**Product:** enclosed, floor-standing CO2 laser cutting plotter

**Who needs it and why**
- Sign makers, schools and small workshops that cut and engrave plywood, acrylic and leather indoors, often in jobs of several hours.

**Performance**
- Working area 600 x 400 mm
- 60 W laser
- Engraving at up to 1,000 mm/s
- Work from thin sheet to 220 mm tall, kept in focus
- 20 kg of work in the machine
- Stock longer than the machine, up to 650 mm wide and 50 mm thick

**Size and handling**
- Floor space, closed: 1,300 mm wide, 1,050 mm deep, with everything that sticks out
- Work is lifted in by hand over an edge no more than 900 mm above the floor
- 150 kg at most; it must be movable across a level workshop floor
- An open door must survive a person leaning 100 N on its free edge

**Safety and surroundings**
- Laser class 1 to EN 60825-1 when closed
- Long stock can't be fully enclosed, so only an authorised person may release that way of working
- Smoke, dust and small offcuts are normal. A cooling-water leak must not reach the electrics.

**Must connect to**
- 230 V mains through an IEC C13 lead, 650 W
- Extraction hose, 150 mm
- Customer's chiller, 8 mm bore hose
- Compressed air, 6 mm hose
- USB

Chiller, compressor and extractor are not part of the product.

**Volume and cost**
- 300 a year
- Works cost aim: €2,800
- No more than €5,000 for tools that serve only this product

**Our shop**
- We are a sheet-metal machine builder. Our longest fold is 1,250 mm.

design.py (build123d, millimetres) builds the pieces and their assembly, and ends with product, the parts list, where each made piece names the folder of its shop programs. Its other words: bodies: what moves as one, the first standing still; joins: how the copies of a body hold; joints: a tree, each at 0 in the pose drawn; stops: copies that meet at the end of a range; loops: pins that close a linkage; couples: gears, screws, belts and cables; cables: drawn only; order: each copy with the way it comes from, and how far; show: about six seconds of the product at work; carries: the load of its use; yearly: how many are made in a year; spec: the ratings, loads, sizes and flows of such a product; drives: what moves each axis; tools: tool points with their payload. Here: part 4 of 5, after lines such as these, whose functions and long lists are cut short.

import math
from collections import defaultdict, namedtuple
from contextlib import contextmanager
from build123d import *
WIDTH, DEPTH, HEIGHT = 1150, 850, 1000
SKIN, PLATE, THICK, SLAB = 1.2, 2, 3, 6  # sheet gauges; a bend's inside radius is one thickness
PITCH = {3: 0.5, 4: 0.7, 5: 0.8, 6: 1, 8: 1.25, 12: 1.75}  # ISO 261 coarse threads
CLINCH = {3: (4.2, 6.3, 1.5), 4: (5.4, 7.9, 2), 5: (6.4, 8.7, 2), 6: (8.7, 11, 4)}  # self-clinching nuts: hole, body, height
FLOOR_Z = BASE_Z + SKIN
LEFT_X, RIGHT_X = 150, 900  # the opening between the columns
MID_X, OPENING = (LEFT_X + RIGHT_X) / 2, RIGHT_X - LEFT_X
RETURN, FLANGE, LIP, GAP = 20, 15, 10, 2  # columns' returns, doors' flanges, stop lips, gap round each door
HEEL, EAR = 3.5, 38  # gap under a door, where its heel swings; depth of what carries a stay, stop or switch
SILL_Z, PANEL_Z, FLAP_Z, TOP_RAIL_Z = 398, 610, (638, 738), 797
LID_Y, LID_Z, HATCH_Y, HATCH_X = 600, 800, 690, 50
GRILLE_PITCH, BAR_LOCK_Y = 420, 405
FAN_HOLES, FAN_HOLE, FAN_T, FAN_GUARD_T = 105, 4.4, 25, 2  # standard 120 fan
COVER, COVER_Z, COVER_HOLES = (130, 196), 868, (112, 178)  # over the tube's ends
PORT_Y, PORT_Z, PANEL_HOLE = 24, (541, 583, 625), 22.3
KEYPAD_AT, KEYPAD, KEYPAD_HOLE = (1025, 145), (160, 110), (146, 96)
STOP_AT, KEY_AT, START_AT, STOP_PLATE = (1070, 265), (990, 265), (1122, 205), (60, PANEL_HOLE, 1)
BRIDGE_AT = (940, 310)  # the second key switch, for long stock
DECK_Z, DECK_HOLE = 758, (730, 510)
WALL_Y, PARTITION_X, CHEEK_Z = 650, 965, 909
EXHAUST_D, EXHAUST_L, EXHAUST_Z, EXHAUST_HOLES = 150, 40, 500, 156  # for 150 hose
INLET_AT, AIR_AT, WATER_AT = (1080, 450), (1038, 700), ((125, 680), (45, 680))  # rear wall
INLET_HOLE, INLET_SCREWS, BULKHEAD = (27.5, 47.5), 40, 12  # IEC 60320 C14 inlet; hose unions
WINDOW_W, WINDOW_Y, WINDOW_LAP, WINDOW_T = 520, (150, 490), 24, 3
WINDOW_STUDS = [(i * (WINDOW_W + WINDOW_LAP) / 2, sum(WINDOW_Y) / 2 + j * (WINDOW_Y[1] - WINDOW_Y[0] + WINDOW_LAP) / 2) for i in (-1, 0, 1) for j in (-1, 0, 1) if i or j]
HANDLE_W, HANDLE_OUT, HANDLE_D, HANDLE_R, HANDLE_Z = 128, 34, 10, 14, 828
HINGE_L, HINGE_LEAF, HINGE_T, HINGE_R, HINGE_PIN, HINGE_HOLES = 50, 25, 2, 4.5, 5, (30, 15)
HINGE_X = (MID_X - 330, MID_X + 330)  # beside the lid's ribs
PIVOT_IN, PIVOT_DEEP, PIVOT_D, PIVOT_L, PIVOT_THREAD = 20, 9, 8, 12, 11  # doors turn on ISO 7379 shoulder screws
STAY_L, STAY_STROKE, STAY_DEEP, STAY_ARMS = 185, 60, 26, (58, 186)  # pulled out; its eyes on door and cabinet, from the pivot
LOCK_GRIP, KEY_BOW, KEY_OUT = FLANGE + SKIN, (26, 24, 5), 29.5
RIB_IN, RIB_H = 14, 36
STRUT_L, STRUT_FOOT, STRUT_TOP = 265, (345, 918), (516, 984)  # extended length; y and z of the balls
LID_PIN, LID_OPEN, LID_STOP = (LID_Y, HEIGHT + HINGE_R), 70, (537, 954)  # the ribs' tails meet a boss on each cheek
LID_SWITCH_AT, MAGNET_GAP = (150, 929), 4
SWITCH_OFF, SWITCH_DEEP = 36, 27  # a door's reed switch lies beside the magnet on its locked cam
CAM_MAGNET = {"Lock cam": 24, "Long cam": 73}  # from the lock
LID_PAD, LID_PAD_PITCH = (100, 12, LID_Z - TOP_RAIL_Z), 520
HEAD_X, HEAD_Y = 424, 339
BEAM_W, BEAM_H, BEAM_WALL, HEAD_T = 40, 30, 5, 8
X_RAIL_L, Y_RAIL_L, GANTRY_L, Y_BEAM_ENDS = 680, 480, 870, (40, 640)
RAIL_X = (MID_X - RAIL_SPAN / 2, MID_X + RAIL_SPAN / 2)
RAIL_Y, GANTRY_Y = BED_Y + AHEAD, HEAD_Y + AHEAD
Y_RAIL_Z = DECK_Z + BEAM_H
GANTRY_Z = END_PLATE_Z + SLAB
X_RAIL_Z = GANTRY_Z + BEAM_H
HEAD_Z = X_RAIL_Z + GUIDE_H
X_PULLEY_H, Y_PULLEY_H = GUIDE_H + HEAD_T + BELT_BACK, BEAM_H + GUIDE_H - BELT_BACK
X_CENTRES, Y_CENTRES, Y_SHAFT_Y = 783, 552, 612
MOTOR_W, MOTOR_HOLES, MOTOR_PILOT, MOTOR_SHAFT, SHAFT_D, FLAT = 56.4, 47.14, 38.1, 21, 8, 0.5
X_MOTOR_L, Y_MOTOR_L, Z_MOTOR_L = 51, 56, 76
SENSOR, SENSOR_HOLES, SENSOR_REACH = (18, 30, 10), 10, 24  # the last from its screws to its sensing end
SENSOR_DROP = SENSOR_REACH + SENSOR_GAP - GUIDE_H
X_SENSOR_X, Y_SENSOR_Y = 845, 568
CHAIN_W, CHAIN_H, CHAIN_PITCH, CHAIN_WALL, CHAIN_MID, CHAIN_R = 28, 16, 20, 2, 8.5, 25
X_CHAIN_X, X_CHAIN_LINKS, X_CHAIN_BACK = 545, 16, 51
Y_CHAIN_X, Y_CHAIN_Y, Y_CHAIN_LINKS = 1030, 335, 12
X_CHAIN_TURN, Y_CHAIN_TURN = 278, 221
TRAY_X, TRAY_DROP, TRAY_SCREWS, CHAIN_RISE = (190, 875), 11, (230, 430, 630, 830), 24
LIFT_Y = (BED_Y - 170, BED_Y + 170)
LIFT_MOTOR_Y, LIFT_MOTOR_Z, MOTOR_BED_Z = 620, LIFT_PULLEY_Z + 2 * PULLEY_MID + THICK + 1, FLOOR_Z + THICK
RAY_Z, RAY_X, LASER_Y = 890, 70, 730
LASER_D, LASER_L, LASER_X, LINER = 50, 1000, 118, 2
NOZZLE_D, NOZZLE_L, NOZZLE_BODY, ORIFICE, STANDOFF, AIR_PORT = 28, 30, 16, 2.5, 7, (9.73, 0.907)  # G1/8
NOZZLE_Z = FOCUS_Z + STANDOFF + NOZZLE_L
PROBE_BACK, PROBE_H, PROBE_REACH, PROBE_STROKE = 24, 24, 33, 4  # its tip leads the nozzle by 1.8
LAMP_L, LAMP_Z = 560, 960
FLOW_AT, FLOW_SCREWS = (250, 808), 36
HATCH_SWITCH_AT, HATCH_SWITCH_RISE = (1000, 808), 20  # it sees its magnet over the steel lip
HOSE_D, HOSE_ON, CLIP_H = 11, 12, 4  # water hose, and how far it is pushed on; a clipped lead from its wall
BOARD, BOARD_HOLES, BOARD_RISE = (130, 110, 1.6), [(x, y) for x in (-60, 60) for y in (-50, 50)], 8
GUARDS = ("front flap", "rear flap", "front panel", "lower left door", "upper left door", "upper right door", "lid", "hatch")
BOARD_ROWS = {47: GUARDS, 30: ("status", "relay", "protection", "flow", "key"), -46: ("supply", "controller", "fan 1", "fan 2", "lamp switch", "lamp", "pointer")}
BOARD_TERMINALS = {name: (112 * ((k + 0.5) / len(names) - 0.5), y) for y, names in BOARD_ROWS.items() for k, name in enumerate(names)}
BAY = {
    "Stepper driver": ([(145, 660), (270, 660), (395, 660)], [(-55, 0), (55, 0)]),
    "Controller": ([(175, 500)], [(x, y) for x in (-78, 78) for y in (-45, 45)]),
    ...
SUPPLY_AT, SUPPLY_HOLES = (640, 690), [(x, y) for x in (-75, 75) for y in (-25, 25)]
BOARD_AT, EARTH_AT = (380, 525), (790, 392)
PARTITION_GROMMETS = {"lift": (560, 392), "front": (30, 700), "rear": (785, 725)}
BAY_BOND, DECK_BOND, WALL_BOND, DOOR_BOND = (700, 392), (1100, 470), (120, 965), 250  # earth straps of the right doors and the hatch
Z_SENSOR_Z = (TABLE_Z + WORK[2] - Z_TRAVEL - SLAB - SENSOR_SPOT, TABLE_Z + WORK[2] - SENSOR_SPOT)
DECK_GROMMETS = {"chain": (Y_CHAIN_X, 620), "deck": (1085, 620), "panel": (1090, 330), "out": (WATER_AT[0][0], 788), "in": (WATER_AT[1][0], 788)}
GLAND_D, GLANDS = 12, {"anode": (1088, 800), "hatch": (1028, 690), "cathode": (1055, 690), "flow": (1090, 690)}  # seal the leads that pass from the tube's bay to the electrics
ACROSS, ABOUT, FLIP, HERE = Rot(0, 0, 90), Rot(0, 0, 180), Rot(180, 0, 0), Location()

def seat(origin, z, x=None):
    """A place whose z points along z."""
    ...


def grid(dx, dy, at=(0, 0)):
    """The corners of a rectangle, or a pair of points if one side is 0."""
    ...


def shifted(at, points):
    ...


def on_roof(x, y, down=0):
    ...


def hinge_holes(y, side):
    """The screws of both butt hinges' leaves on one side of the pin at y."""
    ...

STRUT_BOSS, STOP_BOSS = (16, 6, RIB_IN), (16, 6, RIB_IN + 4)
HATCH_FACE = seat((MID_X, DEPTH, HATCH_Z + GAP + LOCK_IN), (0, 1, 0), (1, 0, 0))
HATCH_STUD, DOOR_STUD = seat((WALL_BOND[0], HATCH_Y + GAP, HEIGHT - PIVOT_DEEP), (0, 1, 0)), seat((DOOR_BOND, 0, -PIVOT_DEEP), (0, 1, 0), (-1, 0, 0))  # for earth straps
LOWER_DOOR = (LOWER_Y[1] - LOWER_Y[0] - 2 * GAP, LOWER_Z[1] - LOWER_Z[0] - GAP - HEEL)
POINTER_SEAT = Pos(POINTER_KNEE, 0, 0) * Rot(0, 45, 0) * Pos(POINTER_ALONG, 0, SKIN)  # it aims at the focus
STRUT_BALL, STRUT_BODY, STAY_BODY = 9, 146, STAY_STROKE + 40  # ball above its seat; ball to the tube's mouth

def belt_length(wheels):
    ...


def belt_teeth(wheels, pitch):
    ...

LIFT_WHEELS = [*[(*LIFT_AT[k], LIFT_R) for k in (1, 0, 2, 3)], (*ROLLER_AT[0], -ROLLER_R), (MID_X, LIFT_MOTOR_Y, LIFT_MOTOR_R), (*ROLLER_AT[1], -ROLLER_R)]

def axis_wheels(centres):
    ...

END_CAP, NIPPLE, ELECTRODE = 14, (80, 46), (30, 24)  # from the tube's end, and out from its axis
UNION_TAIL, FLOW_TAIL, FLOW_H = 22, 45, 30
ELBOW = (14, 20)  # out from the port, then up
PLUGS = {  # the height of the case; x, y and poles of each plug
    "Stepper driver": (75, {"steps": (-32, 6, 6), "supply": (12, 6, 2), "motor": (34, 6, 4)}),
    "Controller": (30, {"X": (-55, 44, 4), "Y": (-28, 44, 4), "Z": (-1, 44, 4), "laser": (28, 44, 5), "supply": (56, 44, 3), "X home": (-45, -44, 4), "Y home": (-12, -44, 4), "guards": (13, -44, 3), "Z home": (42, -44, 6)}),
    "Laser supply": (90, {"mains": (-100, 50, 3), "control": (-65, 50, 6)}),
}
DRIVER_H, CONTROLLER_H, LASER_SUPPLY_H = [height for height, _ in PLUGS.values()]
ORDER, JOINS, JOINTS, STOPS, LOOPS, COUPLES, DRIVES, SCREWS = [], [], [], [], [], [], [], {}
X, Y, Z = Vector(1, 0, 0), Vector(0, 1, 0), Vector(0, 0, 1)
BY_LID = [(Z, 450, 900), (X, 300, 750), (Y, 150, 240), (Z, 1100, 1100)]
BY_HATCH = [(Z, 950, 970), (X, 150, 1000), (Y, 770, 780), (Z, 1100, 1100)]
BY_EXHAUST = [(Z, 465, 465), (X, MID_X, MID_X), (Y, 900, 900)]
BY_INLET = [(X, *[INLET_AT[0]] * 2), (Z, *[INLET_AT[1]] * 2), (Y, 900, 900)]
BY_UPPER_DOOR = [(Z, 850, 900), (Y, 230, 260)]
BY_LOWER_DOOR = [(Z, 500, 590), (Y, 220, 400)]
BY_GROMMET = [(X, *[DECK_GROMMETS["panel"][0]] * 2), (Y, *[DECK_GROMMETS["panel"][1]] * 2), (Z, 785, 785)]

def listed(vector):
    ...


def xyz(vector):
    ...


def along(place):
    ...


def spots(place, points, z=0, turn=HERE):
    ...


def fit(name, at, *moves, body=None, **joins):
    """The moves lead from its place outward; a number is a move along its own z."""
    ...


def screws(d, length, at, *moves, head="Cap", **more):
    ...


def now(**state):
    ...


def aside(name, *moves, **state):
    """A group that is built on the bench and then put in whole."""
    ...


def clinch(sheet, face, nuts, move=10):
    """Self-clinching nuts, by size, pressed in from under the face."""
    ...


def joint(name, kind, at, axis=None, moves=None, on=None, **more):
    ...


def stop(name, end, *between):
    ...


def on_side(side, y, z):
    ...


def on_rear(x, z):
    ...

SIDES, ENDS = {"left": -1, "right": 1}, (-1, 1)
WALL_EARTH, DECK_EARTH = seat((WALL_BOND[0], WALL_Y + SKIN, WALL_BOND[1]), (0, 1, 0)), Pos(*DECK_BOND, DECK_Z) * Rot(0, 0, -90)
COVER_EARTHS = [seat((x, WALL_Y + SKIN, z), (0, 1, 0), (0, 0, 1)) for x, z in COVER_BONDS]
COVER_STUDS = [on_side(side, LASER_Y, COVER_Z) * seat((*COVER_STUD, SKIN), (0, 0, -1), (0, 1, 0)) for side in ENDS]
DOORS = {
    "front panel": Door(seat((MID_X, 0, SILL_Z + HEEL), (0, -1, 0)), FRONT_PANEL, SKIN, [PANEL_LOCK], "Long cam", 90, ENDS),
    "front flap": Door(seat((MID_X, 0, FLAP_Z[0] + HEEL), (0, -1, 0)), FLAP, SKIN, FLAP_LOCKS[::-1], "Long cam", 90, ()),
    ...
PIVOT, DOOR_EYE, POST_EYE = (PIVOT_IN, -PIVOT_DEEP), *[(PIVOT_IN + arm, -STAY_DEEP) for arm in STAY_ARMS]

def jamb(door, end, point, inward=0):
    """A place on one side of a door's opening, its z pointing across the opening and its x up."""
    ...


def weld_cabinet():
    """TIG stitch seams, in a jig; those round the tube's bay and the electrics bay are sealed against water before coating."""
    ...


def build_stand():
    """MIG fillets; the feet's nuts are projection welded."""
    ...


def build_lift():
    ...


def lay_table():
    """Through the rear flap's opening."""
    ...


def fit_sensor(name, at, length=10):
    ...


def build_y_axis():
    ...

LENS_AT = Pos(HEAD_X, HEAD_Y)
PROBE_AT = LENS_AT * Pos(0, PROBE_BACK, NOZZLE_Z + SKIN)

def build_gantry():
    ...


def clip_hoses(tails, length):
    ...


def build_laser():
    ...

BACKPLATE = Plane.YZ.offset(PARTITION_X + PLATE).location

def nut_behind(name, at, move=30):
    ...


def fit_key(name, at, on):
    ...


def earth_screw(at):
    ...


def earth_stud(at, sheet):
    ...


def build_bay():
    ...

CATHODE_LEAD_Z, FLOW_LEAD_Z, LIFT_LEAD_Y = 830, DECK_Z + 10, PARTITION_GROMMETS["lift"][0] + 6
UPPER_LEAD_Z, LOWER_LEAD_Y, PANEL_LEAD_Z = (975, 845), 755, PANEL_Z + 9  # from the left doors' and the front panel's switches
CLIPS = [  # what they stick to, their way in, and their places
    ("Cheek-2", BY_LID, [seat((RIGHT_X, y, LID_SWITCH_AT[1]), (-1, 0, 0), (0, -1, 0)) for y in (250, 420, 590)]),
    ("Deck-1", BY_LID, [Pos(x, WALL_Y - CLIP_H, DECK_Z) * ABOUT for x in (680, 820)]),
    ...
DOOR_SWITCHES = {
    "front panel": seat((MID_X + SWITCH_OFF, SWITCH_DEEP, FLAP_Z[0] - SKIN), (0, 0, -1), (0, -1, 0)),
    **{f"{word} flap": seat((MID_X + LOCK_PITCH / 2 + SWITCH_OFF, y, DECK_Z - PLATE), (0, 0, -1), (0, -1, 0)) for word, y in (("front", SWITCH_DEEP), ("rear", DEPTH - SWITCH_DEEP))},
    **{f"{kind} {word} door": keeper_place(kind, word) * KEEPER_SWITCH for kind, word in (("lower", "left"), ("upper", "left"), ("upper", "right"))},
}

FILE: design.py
def build_controls():
    with now(way=BY_UPPER_DOOR):
        fit("Grommet", [Pos(x, y, DECK_Z) for x, y in DECK_GROMMETS.values() if y < WALL_Y], 10)
    with now(way=BY_HATCH):
        fit("Grommet", [Pos(x, y, DECK_Z) for x, y in DECK_GROMMETS.values() if y > WALL_Y], 10)
        for name, at in GLANDS.items():
            fit("Anode gland" if name == "anode" else "Gland", Pos(*at, DECK_Z), 30, Y * 20)
    with now(way=[(X, 1090, 1090), *BY_LOWER_DOOR]):
        fit("Gland nut", spots(HERE, GLANDS.values(), DECK_Z - PLATE, FLIP), 12)
    for name, at in DOOR_SWITCHES.items():
        middle = DOORS[name].at.position.Z + DOORS[name].size[1] / 2
        with now(way=[(Z, middle, middle)]):
            fit_sensor("Reed switch", at)
    fit_sensor("Reed switch", seat((RIGHT_X, *LID_SWITCH_AT), (-1, 0, 0), (0, -1, 0)))
    fit("Long standoff", spots(HERE, grid(SENSOR_HOLES, 0, HATCH_SWITCH_AT), DECK_Z), 20)
    fit_sensor("Reed switch", Pos(*HATCH_SWITCH_AT, DECK_Z + HATCH_SWITCH_RISE))
    fit("Flow switch", Pos(*FLOW_AT, DECK_Z), 260)
    screws(4, 8, spots(HERE, grid(0, FLOW_SCREWS, FLOW_AT), DECK_Z + THICK))
    clip_hoses([seat((*FLOW_AT, DECK_Z + FLOW_H), (side, 0, 0)) for side in SIDES.values()], FLOW_TAIL)
    for at in WALL_EARTH, DECK_EARTH:
        earth_screw(at)
    with now(way=BY_HATCH):
        for at in COVER_EARTHS:
            earth_screw(at)
    for wall, way, places in CLIPS:
        with now(way=way):
            fit("Cable clip", places, 20, glue=wall)
    lamp = seat((MID_X, WALL_Y, LAMP_Z), (0, -1, 0))
    fit("Lamp", lamp, 80, Z * 60)
    fit("Sheet screw", spots(lamp, grid(LAMP_L + 16, 0), 2), 20)
    fit("Keypad", on_roof(*KEYPAD_AT), 70, snap="Right roof-1")
    plate, start, switch, bridge = [on_roof(*at) for at in (STOP_AT, START_AT, KEY_AT, BRIDGE_AT)]
    fit("Stop plate", plate, 30)
    for word, at, stroke in ("Stop", plate * Pos(0, 0, STOP_PLATE[2]), 5), ("Start", start, 3):
        button = f"{word.lower()} button"
        parts = [fit(f"{word} body", at, 70), fit(f"{word} button", at, body=button)]
        stop(joint(button, "slide", at, range=[-stroke, 0], holds_by=parts), 0, *parts)
    for word, key, at in ("Key", "switch key", switch), ("Bridge", "bridge key", bridge):
        name = f"{word.lower()} switch"
        parts = [fit(f"{word} switch", at, 70), fit(f"{word} switch plug", at, body=name)]
        fit_key(key, at * Pos(0, 0, 6), joint(name, "hinge", at, range=[0, 90], holds_by=parts))
    for at in plate, start, switch, bridge:
        nut_behind("Panel nut", at, 55)


def fit_lock(name, at, turn=90):
    """A quarter turn frees the door."""
    parts = [fit("Lock barrel", at, 40), fit("Lock plug", at, body=name)]
    joint(name, "hinge", at, range=sorted([0, turn]), holds_by=parts)
    nut_behind("Lock nut", at)
    return {name: turn}

def fit_cam(name, at, cam="Lock cam", magnet=False):
    bar = fit(cam, at * Pos(0, 0, -LOCK_GRIP), -24, body=name)
    back = at * Pos(0, 0, -LOCK_GRIP - THICK)
    fit("Thin nut M6", back * FLIP, 24, body=name)
    if magnet:
        fit("Magnet", back * Pos(0, CAM_MAGNET[cam]) * FLIP, 24, body=name, glue=bar)


def stay_reach():
    """The door's angle when its stay is pulled right out."""
    low, high = [Vector(eye) - Vector(PIVOT) for eye in (DOOR_EYE, POST_EYE)]
    return round(low.get_angle(high) + math.degrees(math.acos((low.length**2 + high.length**2 - STAY_L**2) / (2 * low.length * high.length))), 1)


DOOR_OPEN, FLAP_OPEN = stay_reach(), 90
FANS = spots(DOORS["lower right door"].at, grid(GRILLE_PITCH, 0, (0, LOWER_DOOR[1] / 2)), -SKIN, FLIP)


def fit_stay(name, body, end):
    """Its brake holds the door at any angle, and its end stop carries the door lying level."""
    door = DOORS[body]
    low, high = [jamb(door, end, eye, STRUT_BOSS[2] + PIVOT_L / 2) for eye in (DOOR_EYE, POST_EYE)]
    out, spare = (Z * -55, along(door.at) * 80), STAY_L - STAY_ARMS[1] + STAY_ARMS[0]
    parts = [fit("Stay rod", high, 20, *out, body=joint(f"{name} rod", "hinge", high)), fit("Stay tube", low, body=name)]
    fit("Pivot screw", jamb(door, end, POST_EYE, STRUT_BOSS[2]), 30, *out)
    joint(name, "slide", low, -Z, on=f"{name} rod", range=[spare - STAY_STROKE, spare])
    LOOPS.append({"between": [name, body], "at": xyz(low.position), "axis": xyz(along(low))})
    return parts


def fit_fans():
    for k, fan in enumerate(FANS, 1):
        facing, holes = fan * Pos(0, 0, FAN_T) * FLIP if k == 1 else fan, grid(FAN_HOLES, FAN_HOLES)  # the front fan blows in, the rear one out
        fit("Fan frame", facing, along(fan) * 30)
        fit("Fan rotor", facing, body=joint(f"fan {k}", "hinge", fan))
        fit("Fan guard", fan * Pos(0, 0, FAN_T), 20)
        screws(4, 35, spots(fan, holes, -SKIN, FLIP), head="Button")
        fit("Nylon nut M4", spots(fan, holes, FAN_T + FAN_GUARD_T), 20)


def build_door(name, body, way, screws_way=None):
    door, opened = DOORS[body], {}
    at, locks = door.at, {f"{body} lock {k}": lock for k, lock in enumerate(spots(door.at, door.locks), 1)}
    joint(body, "hinge", at * Pos(0, *PIVOT), at.x_axis.direction, range=[0, DOOR_OPEN if door.stays else FLAP_OPEN], after=opened)
    hinge = JOINTS[-1]
    stays = {end: fit_stay(f"{body} stay {k}", body, end) for k, end in enumerate(door.stays, 1)}
    with aside(body, along(at) * 60, body=body):
        leaf = fit(name, at)
        for end in ENDS:
            doubler = at * Pos(end * (door.size[0] / 2 - SKIN - THICK / 2), 0)
            if end in stays:
                ear = fit("Stay doubler", doubler, -30, weld=leaf)
                fit("Stay boss", jamb(door, end, DOOR_EYE, GAP + SKIN + THICK), 20, weld=ear)
            elif stays:
                fit("Door doubler", doubler, -30, weld=leaf)
        fit("Pivot washer", [jamb(door, end, PIVOT, GAP) * FLIP for end in ENDS], 10, glue=leaf)
        if "right" in body:
            earth_stud(at * DOOR_STUD, leaf)
        for lock, place in locks.items():
            opened |= fit_lock(lock, place, door.turn)
        if body == "lower right door":
            fit_fans()
    if stays:
        hinge["holds_by"] = stays[door.stays[0]]
        stop(body, 1, *stays[door.stays[0]])
    with now(way=screws_way or way):
        fit("Pivot screw", [jamb(door, end, PIVOT, -door.wall) for end in ENDS], 60, along(at) * -36)
        fit("Pivot screw", [jamb(door, end, DOOR_EYE, STRUT_BOSS[2]) for end in stays], 30, along(at) * -19, body=body)
    with now(way=way):
        for k, (lock, place) in enumerate(locks.items()):
            fit_cam(lock, place, door.cam, magnet=body in GUARDS and k == 0)
    return leaf, locks


def build_flap(body, way, plate):
    flap, locks = build_door("Flap", body, way)
    for end in 0, 1:
        stop(body, end, flap, plate)
    return locks


def build_chamber_doors():
    panel, _ = build_door("Front panel", "front panel", BY_LID)
    stop("front panel", 0, panel, "Panel rail-1")
    build_door("Lower left door", "lower left door", BY_LID)
    for lock, at in build_flap("front flap", BY_LID, "Flap stop-1").items():
        fit_key(lock + " key", at, lock)


def build_side_doors():
    build_door("Lower right door", "lower right door", BY_GROMMET, BY_INLET)
    inlet = on_rear(*INLET_AT)
    fit("Mains inlet", inlet, 50)
    screws(3, 8, spots(inlet, grid(INLET_SCREWS, 0), THICK))
    with now(way=BY_GROMMET):
        fit("Nut M3", spots(inlet, grid(INLET_SCREWS, 0), -SKIN, FLIP), 50)
    for word in SIDES:
        build_door(f"Upper {word} door", f"upper {word} door", [(Z, 850, 850), *BY_UPPER_DOOR, *BY_LID])


def close_chamber():
    build_flap("rear flap", BY_EXHAUST, "Flap stop-2")
    for (word, side), stud in zip(SIDES.items(), COVER_STUDS):
        cover = on_side(side, LASER_Y, COVER_Z)
        with aside(f"{word} end cover", along(cover) * 30):
            earth_stud(stud, fit("End cover", cover))
        fit("Sheet screw", spots(cover, grid(*COVER_HOLES), SKIN), 20)
    exhaust = on_rear(MID_X, EXHAUST_Z)
    with aside("exhaust", Y * 30):
        flange = fit("Exhaust flange", exhaust)
        fit("Exhaust spigot", exhaust * Pos(0, 0, SKIN), 20, weld=flange)
    fit("Sheet screw", spots(exhaust, grid(EXHAUST_HOLES, EXHAUST_HOLES), SKIN), 60)


def fit_hinges(body, y, turn):
    for x in HINGE_X:
        at = Pos(x, y, HEIGHT) * turn
        fit("Hinge fixed leaf", at, 20)
        fit("Hinge moving leaf", at, body=body)
        for side, owner in (1, "cabinet"), (-1, body):
            screws(4, 8, spots(at, grid(HINGE_HOLES[0], 0, (0, side * HINGE_HOLES[1])), HINGE_T), head="Button", body=owner)


def build_hatch():
    locks = {}
    body = joint("hatch", "hinge", Pos(MID_X, HATCH_Y, HEIGHT + HINGE_R), X, range=[0, 180], after=locks)
    with aside(body, Z * 260, body=body):
        hatch = fit("Hatch", HERE)
        clinch(hatch, Pos(0, 0, HEIGHT - SKIN), {4: hinge_holes(HATCH_Y, 1)}, 20)
        earth_stud(HATCH_STUD, hatch)
        fit("Magnet", seat((HATCH_SWITCH_AT[0], DEPTH - SKIN, DECK_Z + HATCH_SWITCH_RISE + SENSOR[2] / 2), (0, -1, 0)), 30, glue=hatch)
        locks |= fit_lock("hatch lock", HATCH_FACE)
        fit_cam("hatch lock", HATCH_FACE)
    fit_hinges(body, HATCH_Y, ABOUT)
    stop(body, 0, hatch, "Lipped rail-1")


def build_lid():
    def ball_seat(side, at):
        return seat((MID_X + side * (OPENING / 2 - RIB_IN), *at), (-side, 0, 0), (0, STRUT_FOOT[0] - STRUT_TOP[0], STRUT_FOOT[1] - STRUT_TOP[1]))

    pads = fit("Lid pad", spots(HERE, grid(LID_PAD_PITCH, 0, (MID_X, 9)), TOP_RAIL_Z), 220, glue="Top rail-1")
    body = joint("lid", "hinge", Pos(MID_X, *LID_PIN), -X, range=[0, LID_OPEN], holds_by=["Strut tube-1", "Strut rod-1"])
    fit("Strut stud", [ball_seat(side, STRUT_FOOT) for side in SIDES.values()], 20)
    with aside(body, Vector(0, -51, 34), Z * 220, body=body):
        lid = fit("Lid", HERE)
        ribs = fit("Lid rib", [Pos(LEFT_X + RIB_IN - PLATE, 0), Pos(RIGHT_X - RIB_IN, 0)], Z * -2, Y * 2, X * 800, weld=lid)
        clinch(lid, Pos(0, 0, HEIGHT - SKIN), {4: hinge_holes(LID_Y, -1)}, 20)
        studs = [on_roof(MID_X + x, y) * FLIP for x, y in WINDOW_STUDS]
        fit("Window stud", studs, -20, press=lid)
        fit("Window", Pos(MID_X, 0), along(on_roof(0, sum(WINDOW_Y) / 2)) * -200)
        fit("Washer M4", [at * Pos(0, 0, SKIN + WINDOW_T) for at in studs], 20)
        fit("Nylon nut M4", [at * Pos(0, 0, SKIN + WINDOW_T + 0.8) for at in studs], 20)
        handle = seat((MID_X, 0, HANDLE_Z), (0, -1, 0))
        fit("Handle", handle, 20)
        screws(5, 8, spots(handle, grid(HANDLE_W, 0), -SKIN, FLIP))
        fit("Magnet", seat((RIGHT_X - RIB_IN + PLATE, LID_SWITCH_AT[0], LID_SWITCH_AT[1] + SENSOR_REACH + MAGNET_GAP + 5), (1, 0, 0)), 20, glue=ribs[1])
        fit("Strut stud", [ball_seat(side, STRUT_TOP) for side in SIDES.values()], 20)
        fit("Nylon nut M6", [ball_seat(side, STRUT_TOP) * Pos(0, 0, -PLATE) * FLIP for side in SIDES.values()], 20)
    fit_hinges(body, LID_Y, HERE)
    stop(body, 0, lid, pads[0])
    stop(body, 1, ribs[0], "Stop boss-1")
    stop("hatch", 1, "Hatch-1", "Hinge fixed leaf-3")  # folded right over, it lies on the lid's hinges
    for word, side in SIDES.items():
        foot, top = [ball_seat(side, at) * Pos(0, 0, STRUT_BALL) for at in (STRUT_FOOT, STRUT_TOP)]
        fit("Strut rod", foot, 50, Z * -15, Y * -250, Z * -400, Y * 520, Z * 150, Y * 260, body=joint(f"{word} strut rod", "hinge", foot, X))
        stroke = [0, round(STRUT_L - math.dist(STRUT_FOOT, STRUT_TOP), 1)]
        fit("Strut tube", top, body=joint(f"{word} strut", "slide", top, -top.x_axis.direction, on=f"{word} strut rod", range=stroke))
        LOOPS.append({"between": [f"{word} strut", body], "at": xyz(top.position), "axis": xyz(X), "type": "ball"})


weld_cabinet()
build_stand()
with now(way=BY_LOWER_DOOR):
    build_bay()
build_controls()
build_chamber_doors()
with now(way=BY_LID):
    build_lift()
with now(way=BY_UPPER_DOOR):
    build_y_axis()
with now(way=BY_UPPER_DOOR, body="gantry"):
    build_gantry()
with now(way=BY_HATCH):
    build_laser()
build_side_doors()
build_hatch()
build_lid()
with now(body="table"):
    lay_table()
close_chamber()


# ---------------------------------------------------------------- Leads and hoses

CABLES = []
MAINS, POWER, SIGNAL, THIN, MOTOR = (6, "black rubber"), (4.5, "#b03020 plastic"), (4, "grey plastic"), (3, "black rubber"), (5, "grey plastic")
AIR, WATER, EARTH = (6, "#3070c0 plastic"), (HOSE_D, "white rubber"), (3, "#7fb020 plastic")
DUCT_Z = BAY["Long duct"][0][0][1]
LANES = [(DUCT_Z + across, deep) for deep in (9, 38, 33, 28, 23, 18, 13) for across in (-11, -5.5, 0, 5.5, 11)]
IN_CHAIN = {"air": 8.7, "motor": 2.7, "home": -2, "pointer": -5.7, "probe": -9.5}  # side by side


def lead(kind, *corners):
    """A cable from corner to corner. A name is the body that carries the next ones, and a fourth number a bend's radius."""
    body, points = "cabinet", []
    for corner in corners:
        if isinstance(corner, str):
            body = corner
        else:
            x, y, z, radius, *_ = *corner, 3.5 * kind[0]
            points.append((body, Vector(x, y, z), radius))
    ways = [(b[1] - a[1]).normalized() for a, b in zip(points, points[1:])]
    through = [(*points[0][:2], ways[0])]
    for (body, at, radius), a, b in zip(points[1:], ways, ways[1:]):
        back = radius * math.tan(math.radians(a.get_angle(b) / 2))
        through += [(body, at - a * back, a), (body, at + b * back, b)] if back > 0.1 else [(body, at, a)]
    through.append((*points[-1][:2], ways[-1]))
    CABLES.append({"d": kind[0], "finish": kind[1], "through": [[body, xyz(at), xyz(way)] for body, at, way in through]})


def bay(y, z, out):
    return PARTITION_X + PLATE + out, y, z


def terminal(at, offset, top, over):
    """A lead leaves its terminal straight out from the backplate."""
    y, z = shifted(at, [offset])[0]
    return [bay(y, z, top), bay(y, z, over)]


def on_unit(name, offset, top, over):
    return terminal(BAY[name][0][0], offset, top, over)


def plug(name, which, k=0):
    height, rows = PLUGS[name]
    return terminal(BAY[name][0][k], rows[which][:2], height + 10, max(height + 33, 72))


def on_board(name):
    return terminal(BOARD_AT, BOARD_TERMINALS[name], BOARD_RISE + BOARD[2], 66 + 6 * list(BOARD_ROWS).index(BOARD_TERMINALS[name][1]))


def on_supply(k):
    return terminal(SUPPLY_AT, (-99, 9.5 * k), 18, 84 + 5 * k)


def ducted(kind, start, end):
    """Both ends are listed from their terminals toward the long duct."""
    z, deep = LANES.pop()
    a, b = [[(x, y, z), bay(y, z, deep)] for x, y, _ in (start[-1], end[-1])]
    lead(kind, *start, *a, *b[::-1], *end[::-1])


def down_through(name, k, z):
    """Place k of six round a grommet of the deck."""
    x, y = DECK_GROMMETS[name]
    return x + 7 * math.cos(k * math.pi / 3), y + 7 * math.sin(k * math.pi / 3), z


def from_roof(at, deep, k):
    return [tuple(on_roof(*at, deep).position), tuple(on_roof(*at, deep + 24).position), down_through("panel", k, on_roof(*at, deep + 24).position.Z)]


def along_wall(k, y, z):
    return [(1025, y, z), (1050, y, 785), down_through("deck", k, 785)]


def y_chain(across):
    """From the deck's grommet through the Y chain on to the gantry."""
    x, y, turn = Y_CHAIN_X + across, DECK_GROMMETS["chain"][1], Y_CHAIN_TURN
    return [(x, y, DECK_Z + CHAIN_MID), (x, turn, DECK_Z + CHAIN_MID, CHAIN_R), "gantry", (x, turn, GANTRY_Z + CHAIN_MID, CHAIN_R)]


def both_chains(across, end_x):
    y, low, high, turn = GANTRY_Y + X_CHAIN_BACK + across, X_RAIL_Z - TRAY_DROP + CHAIN_MID, HEAD_Z + HEAD_T + CHAIN_RISE + CHAIN_MID, X_CHAIN_TURN
    return [*y_chain(across), (Y_CHAIN_X + across, y, GANTRY_Z + CHAIN_MID), (985, y, GANTRY_Z + CHAIN_MID), (955, y, low), (turn, y, low, CHAIN_R), "head", (turn, y, high, CHAIN_R), (end_x, y, high)], high


def into_chain(kind, start, across, *rest):
    (x, y, _), (z, deep), rise = start[-1], LANES.pop(), DECK_GROMMETS["chain"][1]
    lead(kind, *start, (x, y, z), bay(y, z, deep), bay(rise, z, deep), (Y_CHAIN_X + across, rise, z), *rest)


def chain_loops():
    """The rolling part of each drag chain."""
    chain = CHAIN_H - 1.5, "black plastic"
    lead(chain, (Y_CHAIN_X, Y_CHAIN_Y, DECK_Z + CHAIN_MID), *y_chain(0)[1:], (Y_CHAIN_X, GANTRY_Y - CHAIN_PITCH / 2, GANTRY_Z + CHAIN_MID))
    run, _ = both_chains(0, HEAD_X - CHAIN_PITCH / 2)
    lead(chain, "gantry", (X_CHAIN_X, *run[-4][1:3]), *run[-4:])


def wire_moving_parts():
    socket = (RAIL_X[1] + MOTOR_W / 2 + 6, GANTRY_Y + MOTOR_SHAFT + X_MOTOR_L - 7, X_RAIL_Z + X_PULLEY_H)
    lane, low = IN_CHAIN["motor"], GANTRY_Z + CHAIN_MID
    into_chain(MOTOR, plug("Stepper driver", "motor"), lane, *y_chain(lane), (Y_CHAIN_X + lane, socket[1], low), (Y_CHAIN_X + lane, *socket[1:]), socket)
    lane, y, z = IN_CHAIN["home"], GANTRY_Y - (BEAM_W + SENSOR[2]) / 2, X_RAIL_Z - SENSOR_DROP
    into_chain(THIN, plug("Controller", "X home"), lane, *y_chain(lane), (Y_CHAIN_X + lane, GANTRY_Y + 30, low), (990, GANTRY_Y + 30, z), (990, y, z), (X_SENSOR_X + SENSOR[0] / 2, y, z))
    end, bend = [(LENS_AT * Pos(0, 0, NOZZLE_Z) * POINTER_SEAT * Pos(0, 0, out)).position for out in (22, 38)]
    run, high = both_chains(IN_CHAIN["pointer"], bend.X)
    into_chain(THIN, on_board("pointer"), IN_CHAIN["pointer"], *run, (bend.X, HEAD_Y, high), bend, end)
    x, end = HEAD_X + 51, (PROBE_AT * Pos(6, 0, PROBE_H - 4)).position
    run, high = both_chains(IN_CHAIN["probe"], x)
    into_chain(THIN, plug("Controller", "Z home"), IN_CHAIN["probe"], *run, (x, HEAD_Y + 10, high), (x, HEAD_Y + 10, end.Z), end + X * 16, end)
    (run, high), rise = both_chains(IN_CHAIN["air"], HEAD_X + 46), down_through("chain", 0.5, 0)[:2]
    y, z = HEAD_Y - NOZZLE_D / 2 - ELBOW[0], NOZZLE_Z - NOZZLE_BODY / 2 + ELBOW[1]
    lead(AIR, (AIR_AT[0], DEPTH - UNION_TAIL, AIR_AT[1]), (*rise, AIR_AT[1]), (*rise, run[0][2]), (run[0][0], rise[1] - 40, run[0][2]), *run[1:], (HEAD_X + 46, y - 15, high), (HEAD_X + 46, y - 15, high - 45), (HEAD_X, y, z + 30), (HEAD_X, y, z - 12))


def wire_mains():
    pins = (INLET_AT[0], DEPTH - 32, INLET_AT[1] - 13)
    lead(MAINS, pins, (pins[0], on_unit("Mains filter", (20, -8), 30, 0)[0][1], pins[2]), on_unit("Mains filter", (20, -8), 30, 0)[0])
    lead(EARTH, (pins[0], pins[1], pins[2] + 2), (pins[0], EARTH_AT[0] + 12, pins[2] + 2), (pins[0] - 40, EARTH_AT[0] + 12, EARTH_AT[1]), bay(EARTH_AT[0] + 12, EARTH_AT[1], 5))
    lead(MAINS, *on_unit("Mains filter", (-20, 0), 30, 90), *on_unit("Contactor", (-5, -23), 55, 90)[::-1])
    lead(MAINS, *on_unit("Contactor", (-5, 23), 55, 100), *on_unit("Terminal strip", (35, 0), 10, 100)[::-1])
    ducted(MAINS, on_unit("Contactor", (15, -23), 55, 95), from_roof(STOP_AT, 46, 0))
    lead(MAINS, *from_roof(START_AT, 45, 0)[:2], *from_roof((STOP_AT[0], STOP_AT[1] - 6), 46, 0)[1::-1])
    ducted(MAINS, on_unit("Terminal strip", (-25, 0), 10, 92), on_supply(-2))
    ducted(MAINS, on_unit("Terminal strip", (15, 0), 10, 92), from_roof(KEY_AT, 45, 4))
    ducted(MAINS, on_unit("Safety relay", (-6, 40), 67, 95), from_roof(KEY_AT, 45, 3))
    lead(MAINS, *on_unit("Safety relay", (6, -40), 67, 123), *plug("Laser supply", "mains")[::-1])


def strap(fixed, body, moving, *slack):
    """From tag to tag, with a loop for the hinge."""
    start, end = [[(tag * Pos(out, 0, 2.5)).position for out in (16, 36)] for tag in (fixed, moving * Pos(0, 0, SKIN))]
    lead(EARTH, *start, *slack, body, *end[::-1])


def wire_earths():
    lower, upper = [DOORS[f"{kind} right door"].at * DOOR_STUD for kind in ("lower", "upper")]
    strap(BACKPLATE * Pos(*BAY_BOND), "lower right door", lower, (1040, 736, 380), (1105, 640, 395), (1115, 640, 432))
    strap(DECK_EARTH, "upper right door", upper, (1100, 415, 800), (1125, 455, 800))
    strap(WALL_EARTH, "hatch", HATCH_STUD, (180, 660, 925), (180, 696, 925))
    for side, wall, cover in zip(ENDS, COVER_EARTHS, COVER_STUDS):
        x = WIDTH / 2 + side * (WIDTH / 2 - 12)
        strap(wall, "cabinet", cover, (x, 665, 836), (x, 665, 780), (x, 695, 780), (x, 695, 841))


def wire_controls():
    for k, axis in enumerate("XYZ"):
        ducted(POWER, on_supply(k), plug("Stepper driver", "supply", k))
        start, end = plug("Controller", axis), plug("Stepper driver", "steps", k)
        lead(SIGNAL, start[0], (end[1][0], *start[0][1:]), *end[::-1])
    ducted(POWER, on_supply(3), on_board("supply"))
    ducted(POWER, on_board("controller"), plug("Controller", "supply"))
    ducted(SIGNAL, plug("Controller", "laser"), plug("Laser supply", "control"))
    ducted(SIGNAL, on_unit("Controller", (30, 0), CONTROLLER_H - 6, 80), from_roof(KEYPAD_AT, 24, 2))
    for k, z in enumerate(PORT_Z[:2]):
        socket = on_unit("Controller", (30 * k - 30, 0), CONTROLLER_H - 6, 120)
        lead(SIGNAL, *socket, (socket[1][0], PORT_Y, z), (WIDTH - 28, PORT_Y, z))
    y, z, low = Y_SHAFT_Y - MOTOR_W / 2 - 3, DECK_Z + Y_PULLEY_H, DECK_Z + CLIP_H
    ducted(MOTOR, plug("Stepper driver", "motor", 1), [(MID_X + Y_MOTOR_L / 2 - 2, y, z), (570, y, z), (600, y, low), (640, y, low), (640, WALL_Y - CLIP_H, low), *along_wall(0, WALL_Y - CLIP_H, low)])
    (y, low), z = PARTITION_GROMMETS["lift"], LIFT_MOTOR_Z + Z_MOTOR_L - 7
    floor = [(620, LIFT_MOTOR_Y, FLOOR_Z + CLIP_H), (680, LIFT_LEAD_Y, FLOOR_Z + CLIP_H), (820, LIFT_LEAD_Y, FLOOR_Z + CLIP_H), (865, LIFT_LEAD_Y, low)]
    ducted(MOTOR, plug("Stepper driver", "motor", 2), [(MID_X + MOTOR_W / 2 + 6, LIFT_MOTOR_Y, z), (620, LIFT_MOTOR_Y, z), *floor, bay(LIFT_LEAD_Y, low, 132)])
    x, edge = PARTITION_X - SENSOR[2] / 2, LIFT_Y[1] + SENSOR[0] / 2
    ducted(THIN, plug("Controller", "Z home"), [(x, edge, Z_SENSOR_Z[0]), (x, edge + 26, Z_SENSOR_Z[0]), (x - 22, edge + 48, low - 4), (x - 22, y - 4, low - 4), bay(y - 4, low - 4, 110)])
    ducted(THIN, plug("Controller", "Z home"), [(x, edge, Z_SENSOR_Z[1]), (x, edge + 26, Z_SENSOR_Z[1]), (x - 22, y - 4, Z_SENSOR_Z[1]), (x - 22, y - 4, low + 4), bay(y - 4, low + 4, 104)])
    x, y, z = RAIL_X[1] - (BEAM_W + SENSOR[2]) / 2, WALL_Y - CLIP_H, Y_RAIL_Z - SENSOR_DROP
    ducted(THIN, plug("Controller", "Y home"), [(x, Y_SENSOR_Y + SENSOR[0] / 2, z), (x, y, z), *along_wall(1, y, z)])
    x = RIGHT_X - CLIP_H
    ducted(THIN, on_board("lid"), [(x, LID_SWITCH_AT[0] + SENSOR[0] / 2, LID_SWITCH_AT[1]), (x, y, LID_SWITCH_AT[1]), (x, y, z + 4), *along_wall(2, y, z + 4)])
    x = MID_X + LAMP_L / 2
    ducted(THIN, on_board("lamp"), [(x, y - 10, LAMP_Z), (x + 35, y - 10, LAMP_Z), (x + 35, y, LAMP_Z - 40), (x + 35, y, z - 8), *along_wall(3, y, z - 8)])
    ducted(THIN, on_board("lamp switch"), [(WIDTH - 28, PORT_Y, PORT_Z[2]), (1070, PORT_Y, PORT_Z[2]), (1070, 100, DUCT_Z - 40)])
    for k, fan in enumerate(FANS, 1):
        (x, y, z), start = (fan * Pos(40, 60, 14)).position, on_board(f"fan {k}")
        lead(THIN, *start, (1100, start[1][1], 420), (1100, y, 420), "lower right door", (x, y, z - 22), (x, y, z))


def from_switch(name):
    return [tuple((DOOR_SWITCHES[name] * Pos(0, SENSOR_REACH - SENSOR[1] - back, SENSOR[2] / 2)).position) for back in (0, 20)]


def through_partition(name, up, duct_y, out):
    y, z = PARTITION_GROMMETS[name]
    return [(PARTITION_X - 20, y, z + up), bay(y, z + up, out), bay(duct_y, z + up, out)]


def wire_guards():
    ducted(THIN, on_board("protection"), plug("Laser supply", "control"))
    ducted(THIN, on_board("status"), plug("Controller", "guards"))
    ducted(THIN, on_board("key"), from_roof(BRIDGE_AT, 45, 1))
    lead(SIGNAL, *on_unit("Safety relay", (6, 40), 67, 108), *terminal(BOARD_AT, BOARD_TERMINALS["relay"], BOARD_RISE + BOARD[2], 108)[::-1])
    (x, y), z, wall = HATCH_SWITCH_AT, DECK_Z + HATCH_SWITCH_RISE + SENSOR[2] / 2, WALL_Y + SKIN + CLIP_H
    ducted(THIN, on_board("hatch"), [(x, y - 6, z), (x, y - 24, z), (x, y - 40, DECK_Z + 5), (x, 730, DECK_Z + 5), (x, 715, 800), (*GLANDS["hatch"], 800)])
    x, y, z = FLOW_AT[0] + 17, FLOW_AT[1] - 12, FLOW_LEAD_Z
    ducted(THIN, on_board("flow"), [(x, y, z), (x, wall, z), (1030, wall, z), (1065, wall, 800), (*GLANDS["flow"], 800)])
    for word, duct_y, out in ("front", 100, 114), ("rear", 755, 61):
        start = from_switch(f"{word} flap")
        ducted(THIN, on_board(f"{word} flap"), [*start, (RIGHT_X + 15, *start[1][1:]), *through_partition(word, 4, duct_y, out + 4)])
    start, y = from_switch("front panel"), SKIN + CLIP_H
    run = [(620, y, PANEL_LEAD_Z), (835, y, PANEL_LEAD_Z), (860, *start[1][1:]), (RIGHT_X + 25, *start[1][1:])]
    ducted(THIN, on_board("front panel"), [*start, *run, *through_partition("front", -4, 100, 114)])
    start, z = from_switch("lower left door"), DECK_Z - PLATE - CLIP_H
    run = [(SWITCH_DEEP, 580, z), (SWITCH_DEEP, LOWER_LEAD_Y, z), (RIGHT_X + 5, LOWER_LEAD_Y, z)]
    ducted(THIN, on_board("lower left door"), [*start, *run, *through_partition("rear", -4, 755, 61)])
    (high, low), x, y = UPPER_LEAD_Z, SKIN + CLIP_H, WALL_Y - CLIP_H
    run = [(x, 440, high), (x, 495, high), (EAR + 6, 545, high), (EAR + 6, y, high), (EAR + 6, y, low), (800, y, low), (820, y - 4, low), (950, y - 4, low)]
    ducted(THIN, on_board("upper left door"), [*from_switch("upper left door"), *run, *along_wall(4, y - 4, 795)])
    start = from_switch("upper right door")
    ducted(THIN, on_board("upper right door"), [*start, (1105, 270, 850), down_through("panel", 5, 820)])


def wire_tube():
    y, x, wall = LASER_Y + ELECTRODE[1], LASER_X + ELECTRODE[0], WALL_Y + SKIN + CLIP_H
    z, drop = CATHODE_LEAD_Z, GLANDS["cathode"]
    lead(THIN, (x, y, RAY_Z), (x, y + 20, RAY_Z), (x + 20, y + 20, z), (x + 20, wall, z), (985, wall, z), (*drop, z), (*drop, BAY["Laser supply"][0][0][1] + 68))
    x, rear = GLANDS["anode"]
    end = on_unit("Laser supply", (75, 58), LASER_SUPPLY_H, 0)[0]
    lead((6, "red rubber"), (x, y, RAY_Z), (x, rear, RAY_Z), (x, rear, end[2]), (x, *end[1:]), end)


def lay_hoses():
    """The flow switch is in the return, and so proves that water has passed through the tube."""
    (x, z), y, low, inlet = WATER_AT[1], DECK_GROMMETS["in"][1], DECK_Z + FLOW_H, LASER_X + LASER_L - NIPPLE[0]
    rear, tail, nipple = DEPTH - UNION_TAIL + HOSE_ON, FLOW_TAIL - HOSE_ON, NIPPLE[1] - HOSE_ON
    lead(WATER, (x, rear, z), (x, y, z), (x, y, low + 37), (420, y, low + 37), (520, FLOW_AT[1], low), (inlet - 100, FLOW_AT[1], low), (inlet, LASER_Y, low), (inlet, LASER_Y, RAY_Z - nipple))
    x, high, down = LASER_X + NIPPLE[0], RAY_Z + NIPPLE[1] + 40, (FLOW_AT[0] + 95, FLOW_AT[1])
    lead(WATER, (x, LASER_Y, RAY_Z + nipple), (x, LASER_Y, high), (*down, high), (*down, low), (FLOW_AT[0] + tail, FLOW_AT[1], low))
    x, z = WATER_AT[0]
    lead(WATER, (FLOW_AT[0] - tail, FLOW_AT[1], low), (x + 55, FLOW_AT[1], low), (x, y, low), (x, y, z), (x, rear, z))


wire_moving_parts()
wire_mains()
wire_earths()
wire_controls()
wire_guards()
wire_tube()
lay_hoses()
chain_loops()


# ---------------------------------------------------------------- Pieces

WHITE, BLUE, BLACK, ZINC, ANODISED, PLASTIC = "white paint", "#7fb0d8 paint", "black paint", "zinc steel", "black anodised aluminium", "black plastic"
S235, DC01, AL6061, AL6063 = "mild steel S235", "steel DC01", "aluminium 6061-T6", "aluminium 6063-T6"


def made(material, finish, names):
    return {name: {"folder": name.lower().replace(" ", "_"), "material": material, "finish": finish} for name in names.split(", ")}


def bought(name, material, finish, grams, **more):
    return {"bought": name, "material": material, "finish": finish, "grams": grams, **more}


def unit(name, parts):
    return {piece: bought(name, *look) for piece, look in parts.items()}


def thread(male, d, z0, z1, at=HERE, pitch=None):
    return {"male": male, "d": d, "pitch": pitch or PITCH[d], "from": listed((at * Pos(0, 0, z0)).position), "to": listed((at * Pos(0, 0, z1)).position)}


def motor_unit(axis, name, grams):
    return unit(name, {f"{axis} motor": ("steel", BLACK, grams - 35), f"{axis} motor shaft": ("steel", "steel", 35)})


def guide_unit(axis, length):
    return unit(f"profile rail and carriage miniature 15, long, rail {length}, 6.37 kN", {f"{axis} rail": ("steel", "steel", round(1.06 * length)), f"{axis} carriage": ("steel", "steel", 92)})


def timing_belt(name, grams):
    return bought(name, "rubber", "black rubber", grams, flexible=True)


GREEN_PLUGS = ("PA6 V0", "#2f9e4f plastic", 25)
PIECES = {
    **made(S235, WHITE, "Long tube, Top tube, Side tube, Low tube, Leg, Foot plate, Castor pad, Strut boss, Stop boss, Pivot boss, Flap stop, Table rail, Table side, Table bar"),
    **made(DC01, WHITE, "Floor, Left shell, Right shell, Left roof, Right roof, Roof bridge, Cheek, Deck, Partition, Tube wall, Sill, Top rail, Lipped rail, Panel rail, Rear wall"),
    **made(DC01, WHITE, "Lift bed, Motor bed, Lower door post, Upper door post, Keeper, End cover, Exhaust flange, Exhaust spigot, Blade comb"),
    **made(DC01, WHITE, "Upper stay post, Stay plate, Switch keeper, Belt guard"),
    **made(DC01, BLUE, "Lid, Lid rib, Hatch, Flap, Front panel, Lower left door, Lower right door, Upper left door, Upper right door, Door doubler, Stay doubler"),
    **made(S235, BLUE, "Stay boss"),
    **made(DC01, ZINC, "Lock cam, Long cam, Latch bar, Motor saddle, X motor bracket, Y motor bracket, Idler bracket, Pointer bracket, Riser, Chain bracket"),
    **made("galvanised steel DX51D", ZINC, "Scrap tray"),
    **made(S235, BLACK, "Handle"),
    **made(S235, ZINC, "Table arm"),
    **made("free-cutting steel 11SMnPb30", "blackened steel", "Lift spacer, Stop collar, Roller post"),
    **made("hardened shaft steel", "steel", "Half shaft"),
    **made(AL6063, ANODISED, "Y beam, Gantry beam, Blade"),
    **made(AL6061, ANODISED, "Lift housing, Left end plate, Right end plate, Bearing block, Idler fork, X belt clamp, Y belt clamp, Head plate, Mirror block, Mirror stand, Mirror holder"),
    **made(AL6061, ANODISED, "Mirror ring, Lens ring, Barrel sleeve, Lens barrel, Nozzle, Belt roller"),
    **made("aluminium 5052-H32", ANODISED, "Chain tray"),
    **made("brass C360", "brass", "Adjuster, Lock ring"),
    **made("stainless steel 304", "stainless steel", "Mirror spring"),
    **made("acetal (POM)", PLASTIC, "Tube cradle, Tube cap"),
    **made("acrylic", "#c05a10 plastic", "Window"),
    **made("FR4", "green plastic", "Interlock board"),
    **SCREWS,
    **{f"Nut M{d}": {"bought": f"ISO4032 M{d}"} for d in (3, 4, 6)},
    **{f"Nylon nut M{d}": {"bought": f"ISO10511 M{d}"} for d in (4, 5, 6, 8)},
    **{f"Washer M{d}": {"bought": f"ISO7089 M{d}"} for d in (3, 4, 5)},
    **{f"Clinch nut M{d}": {"bought": f"CLINCH M{d}"} for d in CLINCH},
    **{f"Bearing {size} {part}": {"bought": f"BEARING {size}"} for size in (608, 6000) for part in ("inner", "outer")},
    **{f"Thin nut M{d}": {"bought": f"ISO4035 M{d}"} for d in (6, 8, 12)},
    "Dowel": {"bought": "ISO2338 4x10"},
    "Jack stud": {"bought": "ROD M6x45"},
    "Pointer nut": {"bought": "ISO4035 M10x0.75"},
    "Tension bolt": {"bought": "ISO4017 M4x16"},
    "Set screw": {"bought": "ISO4026 M4x5"},
    "Sheet screw": {"bought": "TAPPING 4.2x9.5"},
    "Window stud": {"bought": "STUD M4x12"},
    "Earth stud": {"bought": "STUD M4x10"},
    "Magnet": {"bought": "MAGNET 10x5"},
    "Pivot screw": bought("shoulder screw 8 x 12, M6, to ISO 7379", "steel", "blackened steel", 12),
    "Pivot washer": bought("self-adhesive nylon washer 12 x 8.4 x 1", "PA6", "white plastic", 0.1),
    "Gland": bought("IP68 cable gland M12 x 1.5, for a lead of 3", "PA6", "grey plastic", 4),
    "Anode gland": bought("IP68 cable gland M12 x 1.5, for a lead of 6", "PA6", "grey plastic", 4),
    "Gland nut": bought("gland lock nut M12 x 1.5", "PA6", "grey plastic", 1),
    "Standoff": bought("hex standoff M3 x 8 with a stud of 6", "brass", "brass", 2),
    "Long standoff": bought("hex standoff M3 x 20 with a stud of 6", "brass", "brass", 4.4),
    "Cable clip": bought("self-adhesive cable clip 16 x 16, for leads to 5", "PA6", "white plastic", 0.5),
    "Hose clip": bought("ear clip for 11 mm hose", "stainless steel 304", "stainless steel", 1.5),
    "Anode boot": bought("silicone insulating boot 16 x 31", "silicone", "red rubber", 5),
    "Anode cap": bought("silicone insulating end cap 34 x 23, bore 28", "silicone", "red rubber", 10),
    "Grommet": bought("push-in rubber grommet 30 x 24", "rubber", "black rubber", 4.2, flexible=True),
    "Buffer": bought("rubber buffer 10 x 10 with M4 stud", "rubber", "black rubber", 3),
    "Lid pad": bought("self-adhesive rubber strip 100 x 12 x 3", "rubber EPDM", "black rubber", 4),
    "Tube liner": bought("self-adhesive rubber tape 16 x 2", "rubber EPDM", "black rubber", 6),
    "Lens washer": bought("silicone washer 18 x 15 x 1", "silicone", "white rubber", 0.1),
    "Lift bush": bought("oil-filled bronze collar bush, bore 8, 12 x 8", "sintered bronze", "bronze", 5),
    "Weld nut": bought("unplated hexagon weld nut M12 to DIN 929", S235, WHITE, 14),
    "Thick washer": bought("thick washer DIN 7349 4.3", "steel", ZINC, 1.2),
    "Lock nut": bought("cam lock nut M19 x 1", "steel", ZINC, 3),
    "Panel nut": bought("panel nut M22 x 1.5", "PA6", PLASTIC, 2),
    "Key": bought("key with a plastic bow", "brass", PLASTIC, 8),
    "Strut stud": bought("ball stud 8, M6 x 10", "steel", ZINC, 6),

    **unit("levelling foot M12 x 80, base 60", {"Foot stud": ("steel", ZINC, 90), "Foot base": ("PA6", PLASTIC, 40)}),
    **unit("swivel castor 50, 70 high, plate 60 x 60, 60 kg", {"Castor plate": ("steel", BLACK, 86), "Castor fork": ("steel", BLACK, 93), "Castor wheel": ("PA6", PLASTIC, 26)}),
    **unit("machine hinge 50 x 50 x 2, pin 5, holes 30 x 30", {"Hinge fixed leaf": ("steel", ZINC, 36), "Hinge moving leaf": ("steel", ZINC, 22)}),
    **unit("quarter-turn cam lock 19 x 16, stud cut to 7.2", {"Lock barrel": ("zinc", "chrome", 18), "Lock plug": ("zinc", "chrome", 18)}),
    **unit("gas spring 200 N with snap-on sockets, 265 long, 100 stroke", {"Strut tube": ("steel", BLACK, 70), "Strut rod": ("steel", "chrome", 36)}),
    **unit("telescopic door stay with a 40 N friction brake and eyes 8, 185 long, 60 stroke", {"Stay tube": ("steel", BLACK, 52), "Stay rod": ("steel", "chrome", 30)}),
    **guide_unit("X", X_RAIL_L),
    **guide_unit("Y", Y_RAIL_L),
    **motor_unit("X", "NEMA stepper motor 23, 56 x 51, D shaft 8, 0.9 N m, 2.8 A", 600),
    **motor_unit("Y", "NEMA stepper motor 23, 56 x 56, double shaft 8, 1.2 N m, 2.8 A", 700),
    **motor_unit("Z", "NEMA stepper motor 23, 56 x 76, D shaft 8, 1.9 N m, 2.8 A", 1050),
    **unit("lead screw Tr14 x 3, ends turned, with flanged nut", {"Lift screw": ("steel", "steel", 340), "Lift nut": ("brass", "brass", 130)}),
    **unit("idler pulley HTD 3M, 20 teeth, with two ball bearings, bore 5", {"Idler wheel": ("aluminium", "aluminium", 12), "Idler sleeve": ("steel", "steel", 5)}),
    "Axis pulley": bought("timing pulley HTD 3M, 20 teeth, bore 8", "aluminium", "aluminium", 15),
    "Lift pulley": bought("timing pulley HTD 5M, 32 teeth, bore 10", "aluminium", "aluminium", 95),
    "Lift motor pulley": bought("timing pulley HTD 5M, 16 teeth, bore 8", "aluminium", "aluminium", 23),
    "X belt": timing_belt(f"timing belt HTD 3M 15, open, {belt_length(axis_wheels(X_CENTRES)):.0f} long", 54),
    "Y belt": timing_belt(f"timing belt HTD 3M 15, open, {belt_length(axis_wheels(Y_CENTRES)):.0f} long", 38),
    "Lift belt": timing_belt(f"timing belt HTD 5M 15, joined endless to order, {belt_teeth(LIFT_WHEELS, 5)[0]} teeth", 160),
    "Coupling": bought("beam coupling 8 x 8, 20 x 26, for set screws", "aluminium", "aluminium", 18),
    "X chain": bought("drag chain 16 x 28, pitch 20, R 25, 38 links", "PA6", PLASTIC, 168),
    "Y chain": bought("drag chain 16 x 28, pitch 20, R 25, 27 links", "PA6", PLASTIC, 120),
    "Chain end": bought("drag chain end link 16 x 28", "PA6", PLASTIC, 4),
    "Honeycomb": bought("framed aluminium honeycomb panel 680 x 480 x 12", "aluminium", "aluminium", 1300),
    "Workpiece": bought("plywood sheet 400 x 300 x 3", "plywood", "plywood", 220, prop=True),
    # Tubes of this size are sold by their peak power; long jobs run at 18 to 20 mA, about 50 W
    **unit("water-cooled CO2 laser tube 60 W, 50 x 1000", {"Laser tube": ("glass", "clear", 1300), "Tube end": ("aluminium", "aluminium", 25)}),
    "Mirror": bought("molybdenum laser mirror 25 x 3", "steel", "chrome", 15),
    "Lens": bought("ZnSe lens 18 x 2, focal length 50.8", "glass", "#e0a020 plastic", 3),
    "Air elbow": bought("push-in elbow G1/8 for 6 mm hose", "brass", "nickel", 14),
    "Air union": bought("bulkhead hose union M12 for 6 mm hose", "brass", "brass", 18),
    "Water union": bought("bulkhead hose union M12 for 8 mm bore hose", "brass", "brass", 22),
    "Flow switch": bought("water flow switch 24 V 0.5 A, 8 mm tails", "PP", "white plastic", 60),
    "Pointer": bought("red pointer diode module 5 V 5 mW, M10 nose", "brass", "brass", 15),
    "Lamp": bought("LED strip lamp 24 V 8 W, 560 long", "PC", "white plastic", 120),
    "Home sensor": bought("inductive proximity sensor 24 V NPN, 18 x 30 x 10, range 5 from its end", "ABS", "#e0b020 plastic", 20),
    "Limit sensor": bought("inductive proximity sensor 24 V NPN, 18 x 30 x 10, range 5 from its side", "ABS", "#e0b020 plastic", 20),
    "Reed switch": bought("magnetic reed switch with two contacts, 24 V 0.5 A, 18 x 30 x 10", "ABS", "white plastic", 12),
    **unit("touch probe switch 24 V, normally closed, M8 nose, sprung plunger with 4 of overtravel", {"Probe body": ("brass", "nickel", 22), "Probe plunger": ("steel", "steel", 3)}),
    "Keypad": bought("laser controller keypad with display 24 V 3 W, 160 x 110, snap-in", "ABS", "#2f5a3c plastic", 260),
    **unit("emergency stop button 22 mm, twist release, 230 V 6 A, normally closed", {"Stop body": ("PA6", "#e0c020 plastic", 40), "Stop button": ("PA6", "#c0281e plastic", 15)}),
    "Stop plate": bought("yellow backing disc 60 for a 22 mm emergency stop", "ABS", "#e0c020 plastic", 3),
    **unit("flush push button 22 mm, 230 V 6 A, normally open", {"Start body": ("zinc", "chrome", 40), "Start button": ("PA6", "white plastic", 2)}),
    **unit("key switch 22 mm, two positions, 230 V 6 A", {"Key switch": ("PA6", PLASTIC, 40), "Key switch plug": ("zinc", "chrome", 20)}),
    **unit("key switch 22 mm, two positions, with its own key that comes out only at off, two contacts for 24 V", {"Bridge switch": ("PA6", PLASTIC, 40), "Bridge switch plug": ("zinc", "chrome", 20)}),
    "USB A socket": bought("panel USB A socket 22 mm", "PA6", PLASTIC, 15),
    "USB B socket": bought("panel USB B socket 22 mm", "PA6", PLASTIC, 15),
    "Lamp switch": bought("piezo switch 22 mm, latching, 24 V 1 A", "PA6", PLASTIC, 15),
    "Mains inlet": bought("IEC C14 inlet with switch and slow 5 A fuse, 230 V", "PA6 V0", PLASTIC, 35),
    **unit("fan 120 x 25, 24 V 3 W", {"Fan frame": ("PBT-GF30", PLASTIC, 101), "Fan rotor": ("PBT-GF30", PLASTIC, 70)}),
    **unit("stepper driver 20 to 50 V, 4.2 A", {"Stepper driver": ("aluminium", BLACK, 255), "Stepper driver plugs": GREEN_PLUGS}),
    **unit("DSP laser controller 24 V 12 W, four axes", {"Controller": ("steel", BLACK, 450), "Controller plugs": GREEN_PLUGS}),
    **unit("CO2 laser power supply 230 V 450 W, 25 kV 22 mA, with fan", {"Laser supply": ("aluminium", "aluminium", 1900), "Laser supply plugs": GREEN_PLUGS}),
    "Control supply": bought("enclosed power supply 24 V 200 W, 8.8 A", "aluminium", "aluminium", 660),
    "Contactor": bought("contactor 230 V 12 A, coil 230 V, with a holding contact", "PA6 V0", "grey plastic", 320),
    "Safety relay": bought("monitored safety relay 24 V 3 W, two channels, three make contacts 230 V 6 A and a break contact, with screw lugs", "PA6 V0", "grey plastic", 200),
    "Mains filter": bought("mains filter 230 V 6 A", "steel", "nickel", 120),
    "Terminal strip": bought("covered terminal strip 8 way, 230 V 15 A", "PA6 V0", PLASTIC, 55),
    "Long duct": bought("slotted wiring duct 34 x 44, 700 long", "PVC", "grey plastic", 190),
    "Short duct": bought("slotted wiring duct 34 x 44, 170 long", "PVC", "grey plastic", 46),
    "Fan guard": bought("finger guard for a 120 fan", "PA6", PLASTIC, 12),
    "Toothed washer": bought("toothed lock washer DIN 6797 A 4.3", "steel", ZINC, 0.1),
    "Earth tag": bought("crimp ring terminal M4", "copper", "tin", 1),
}
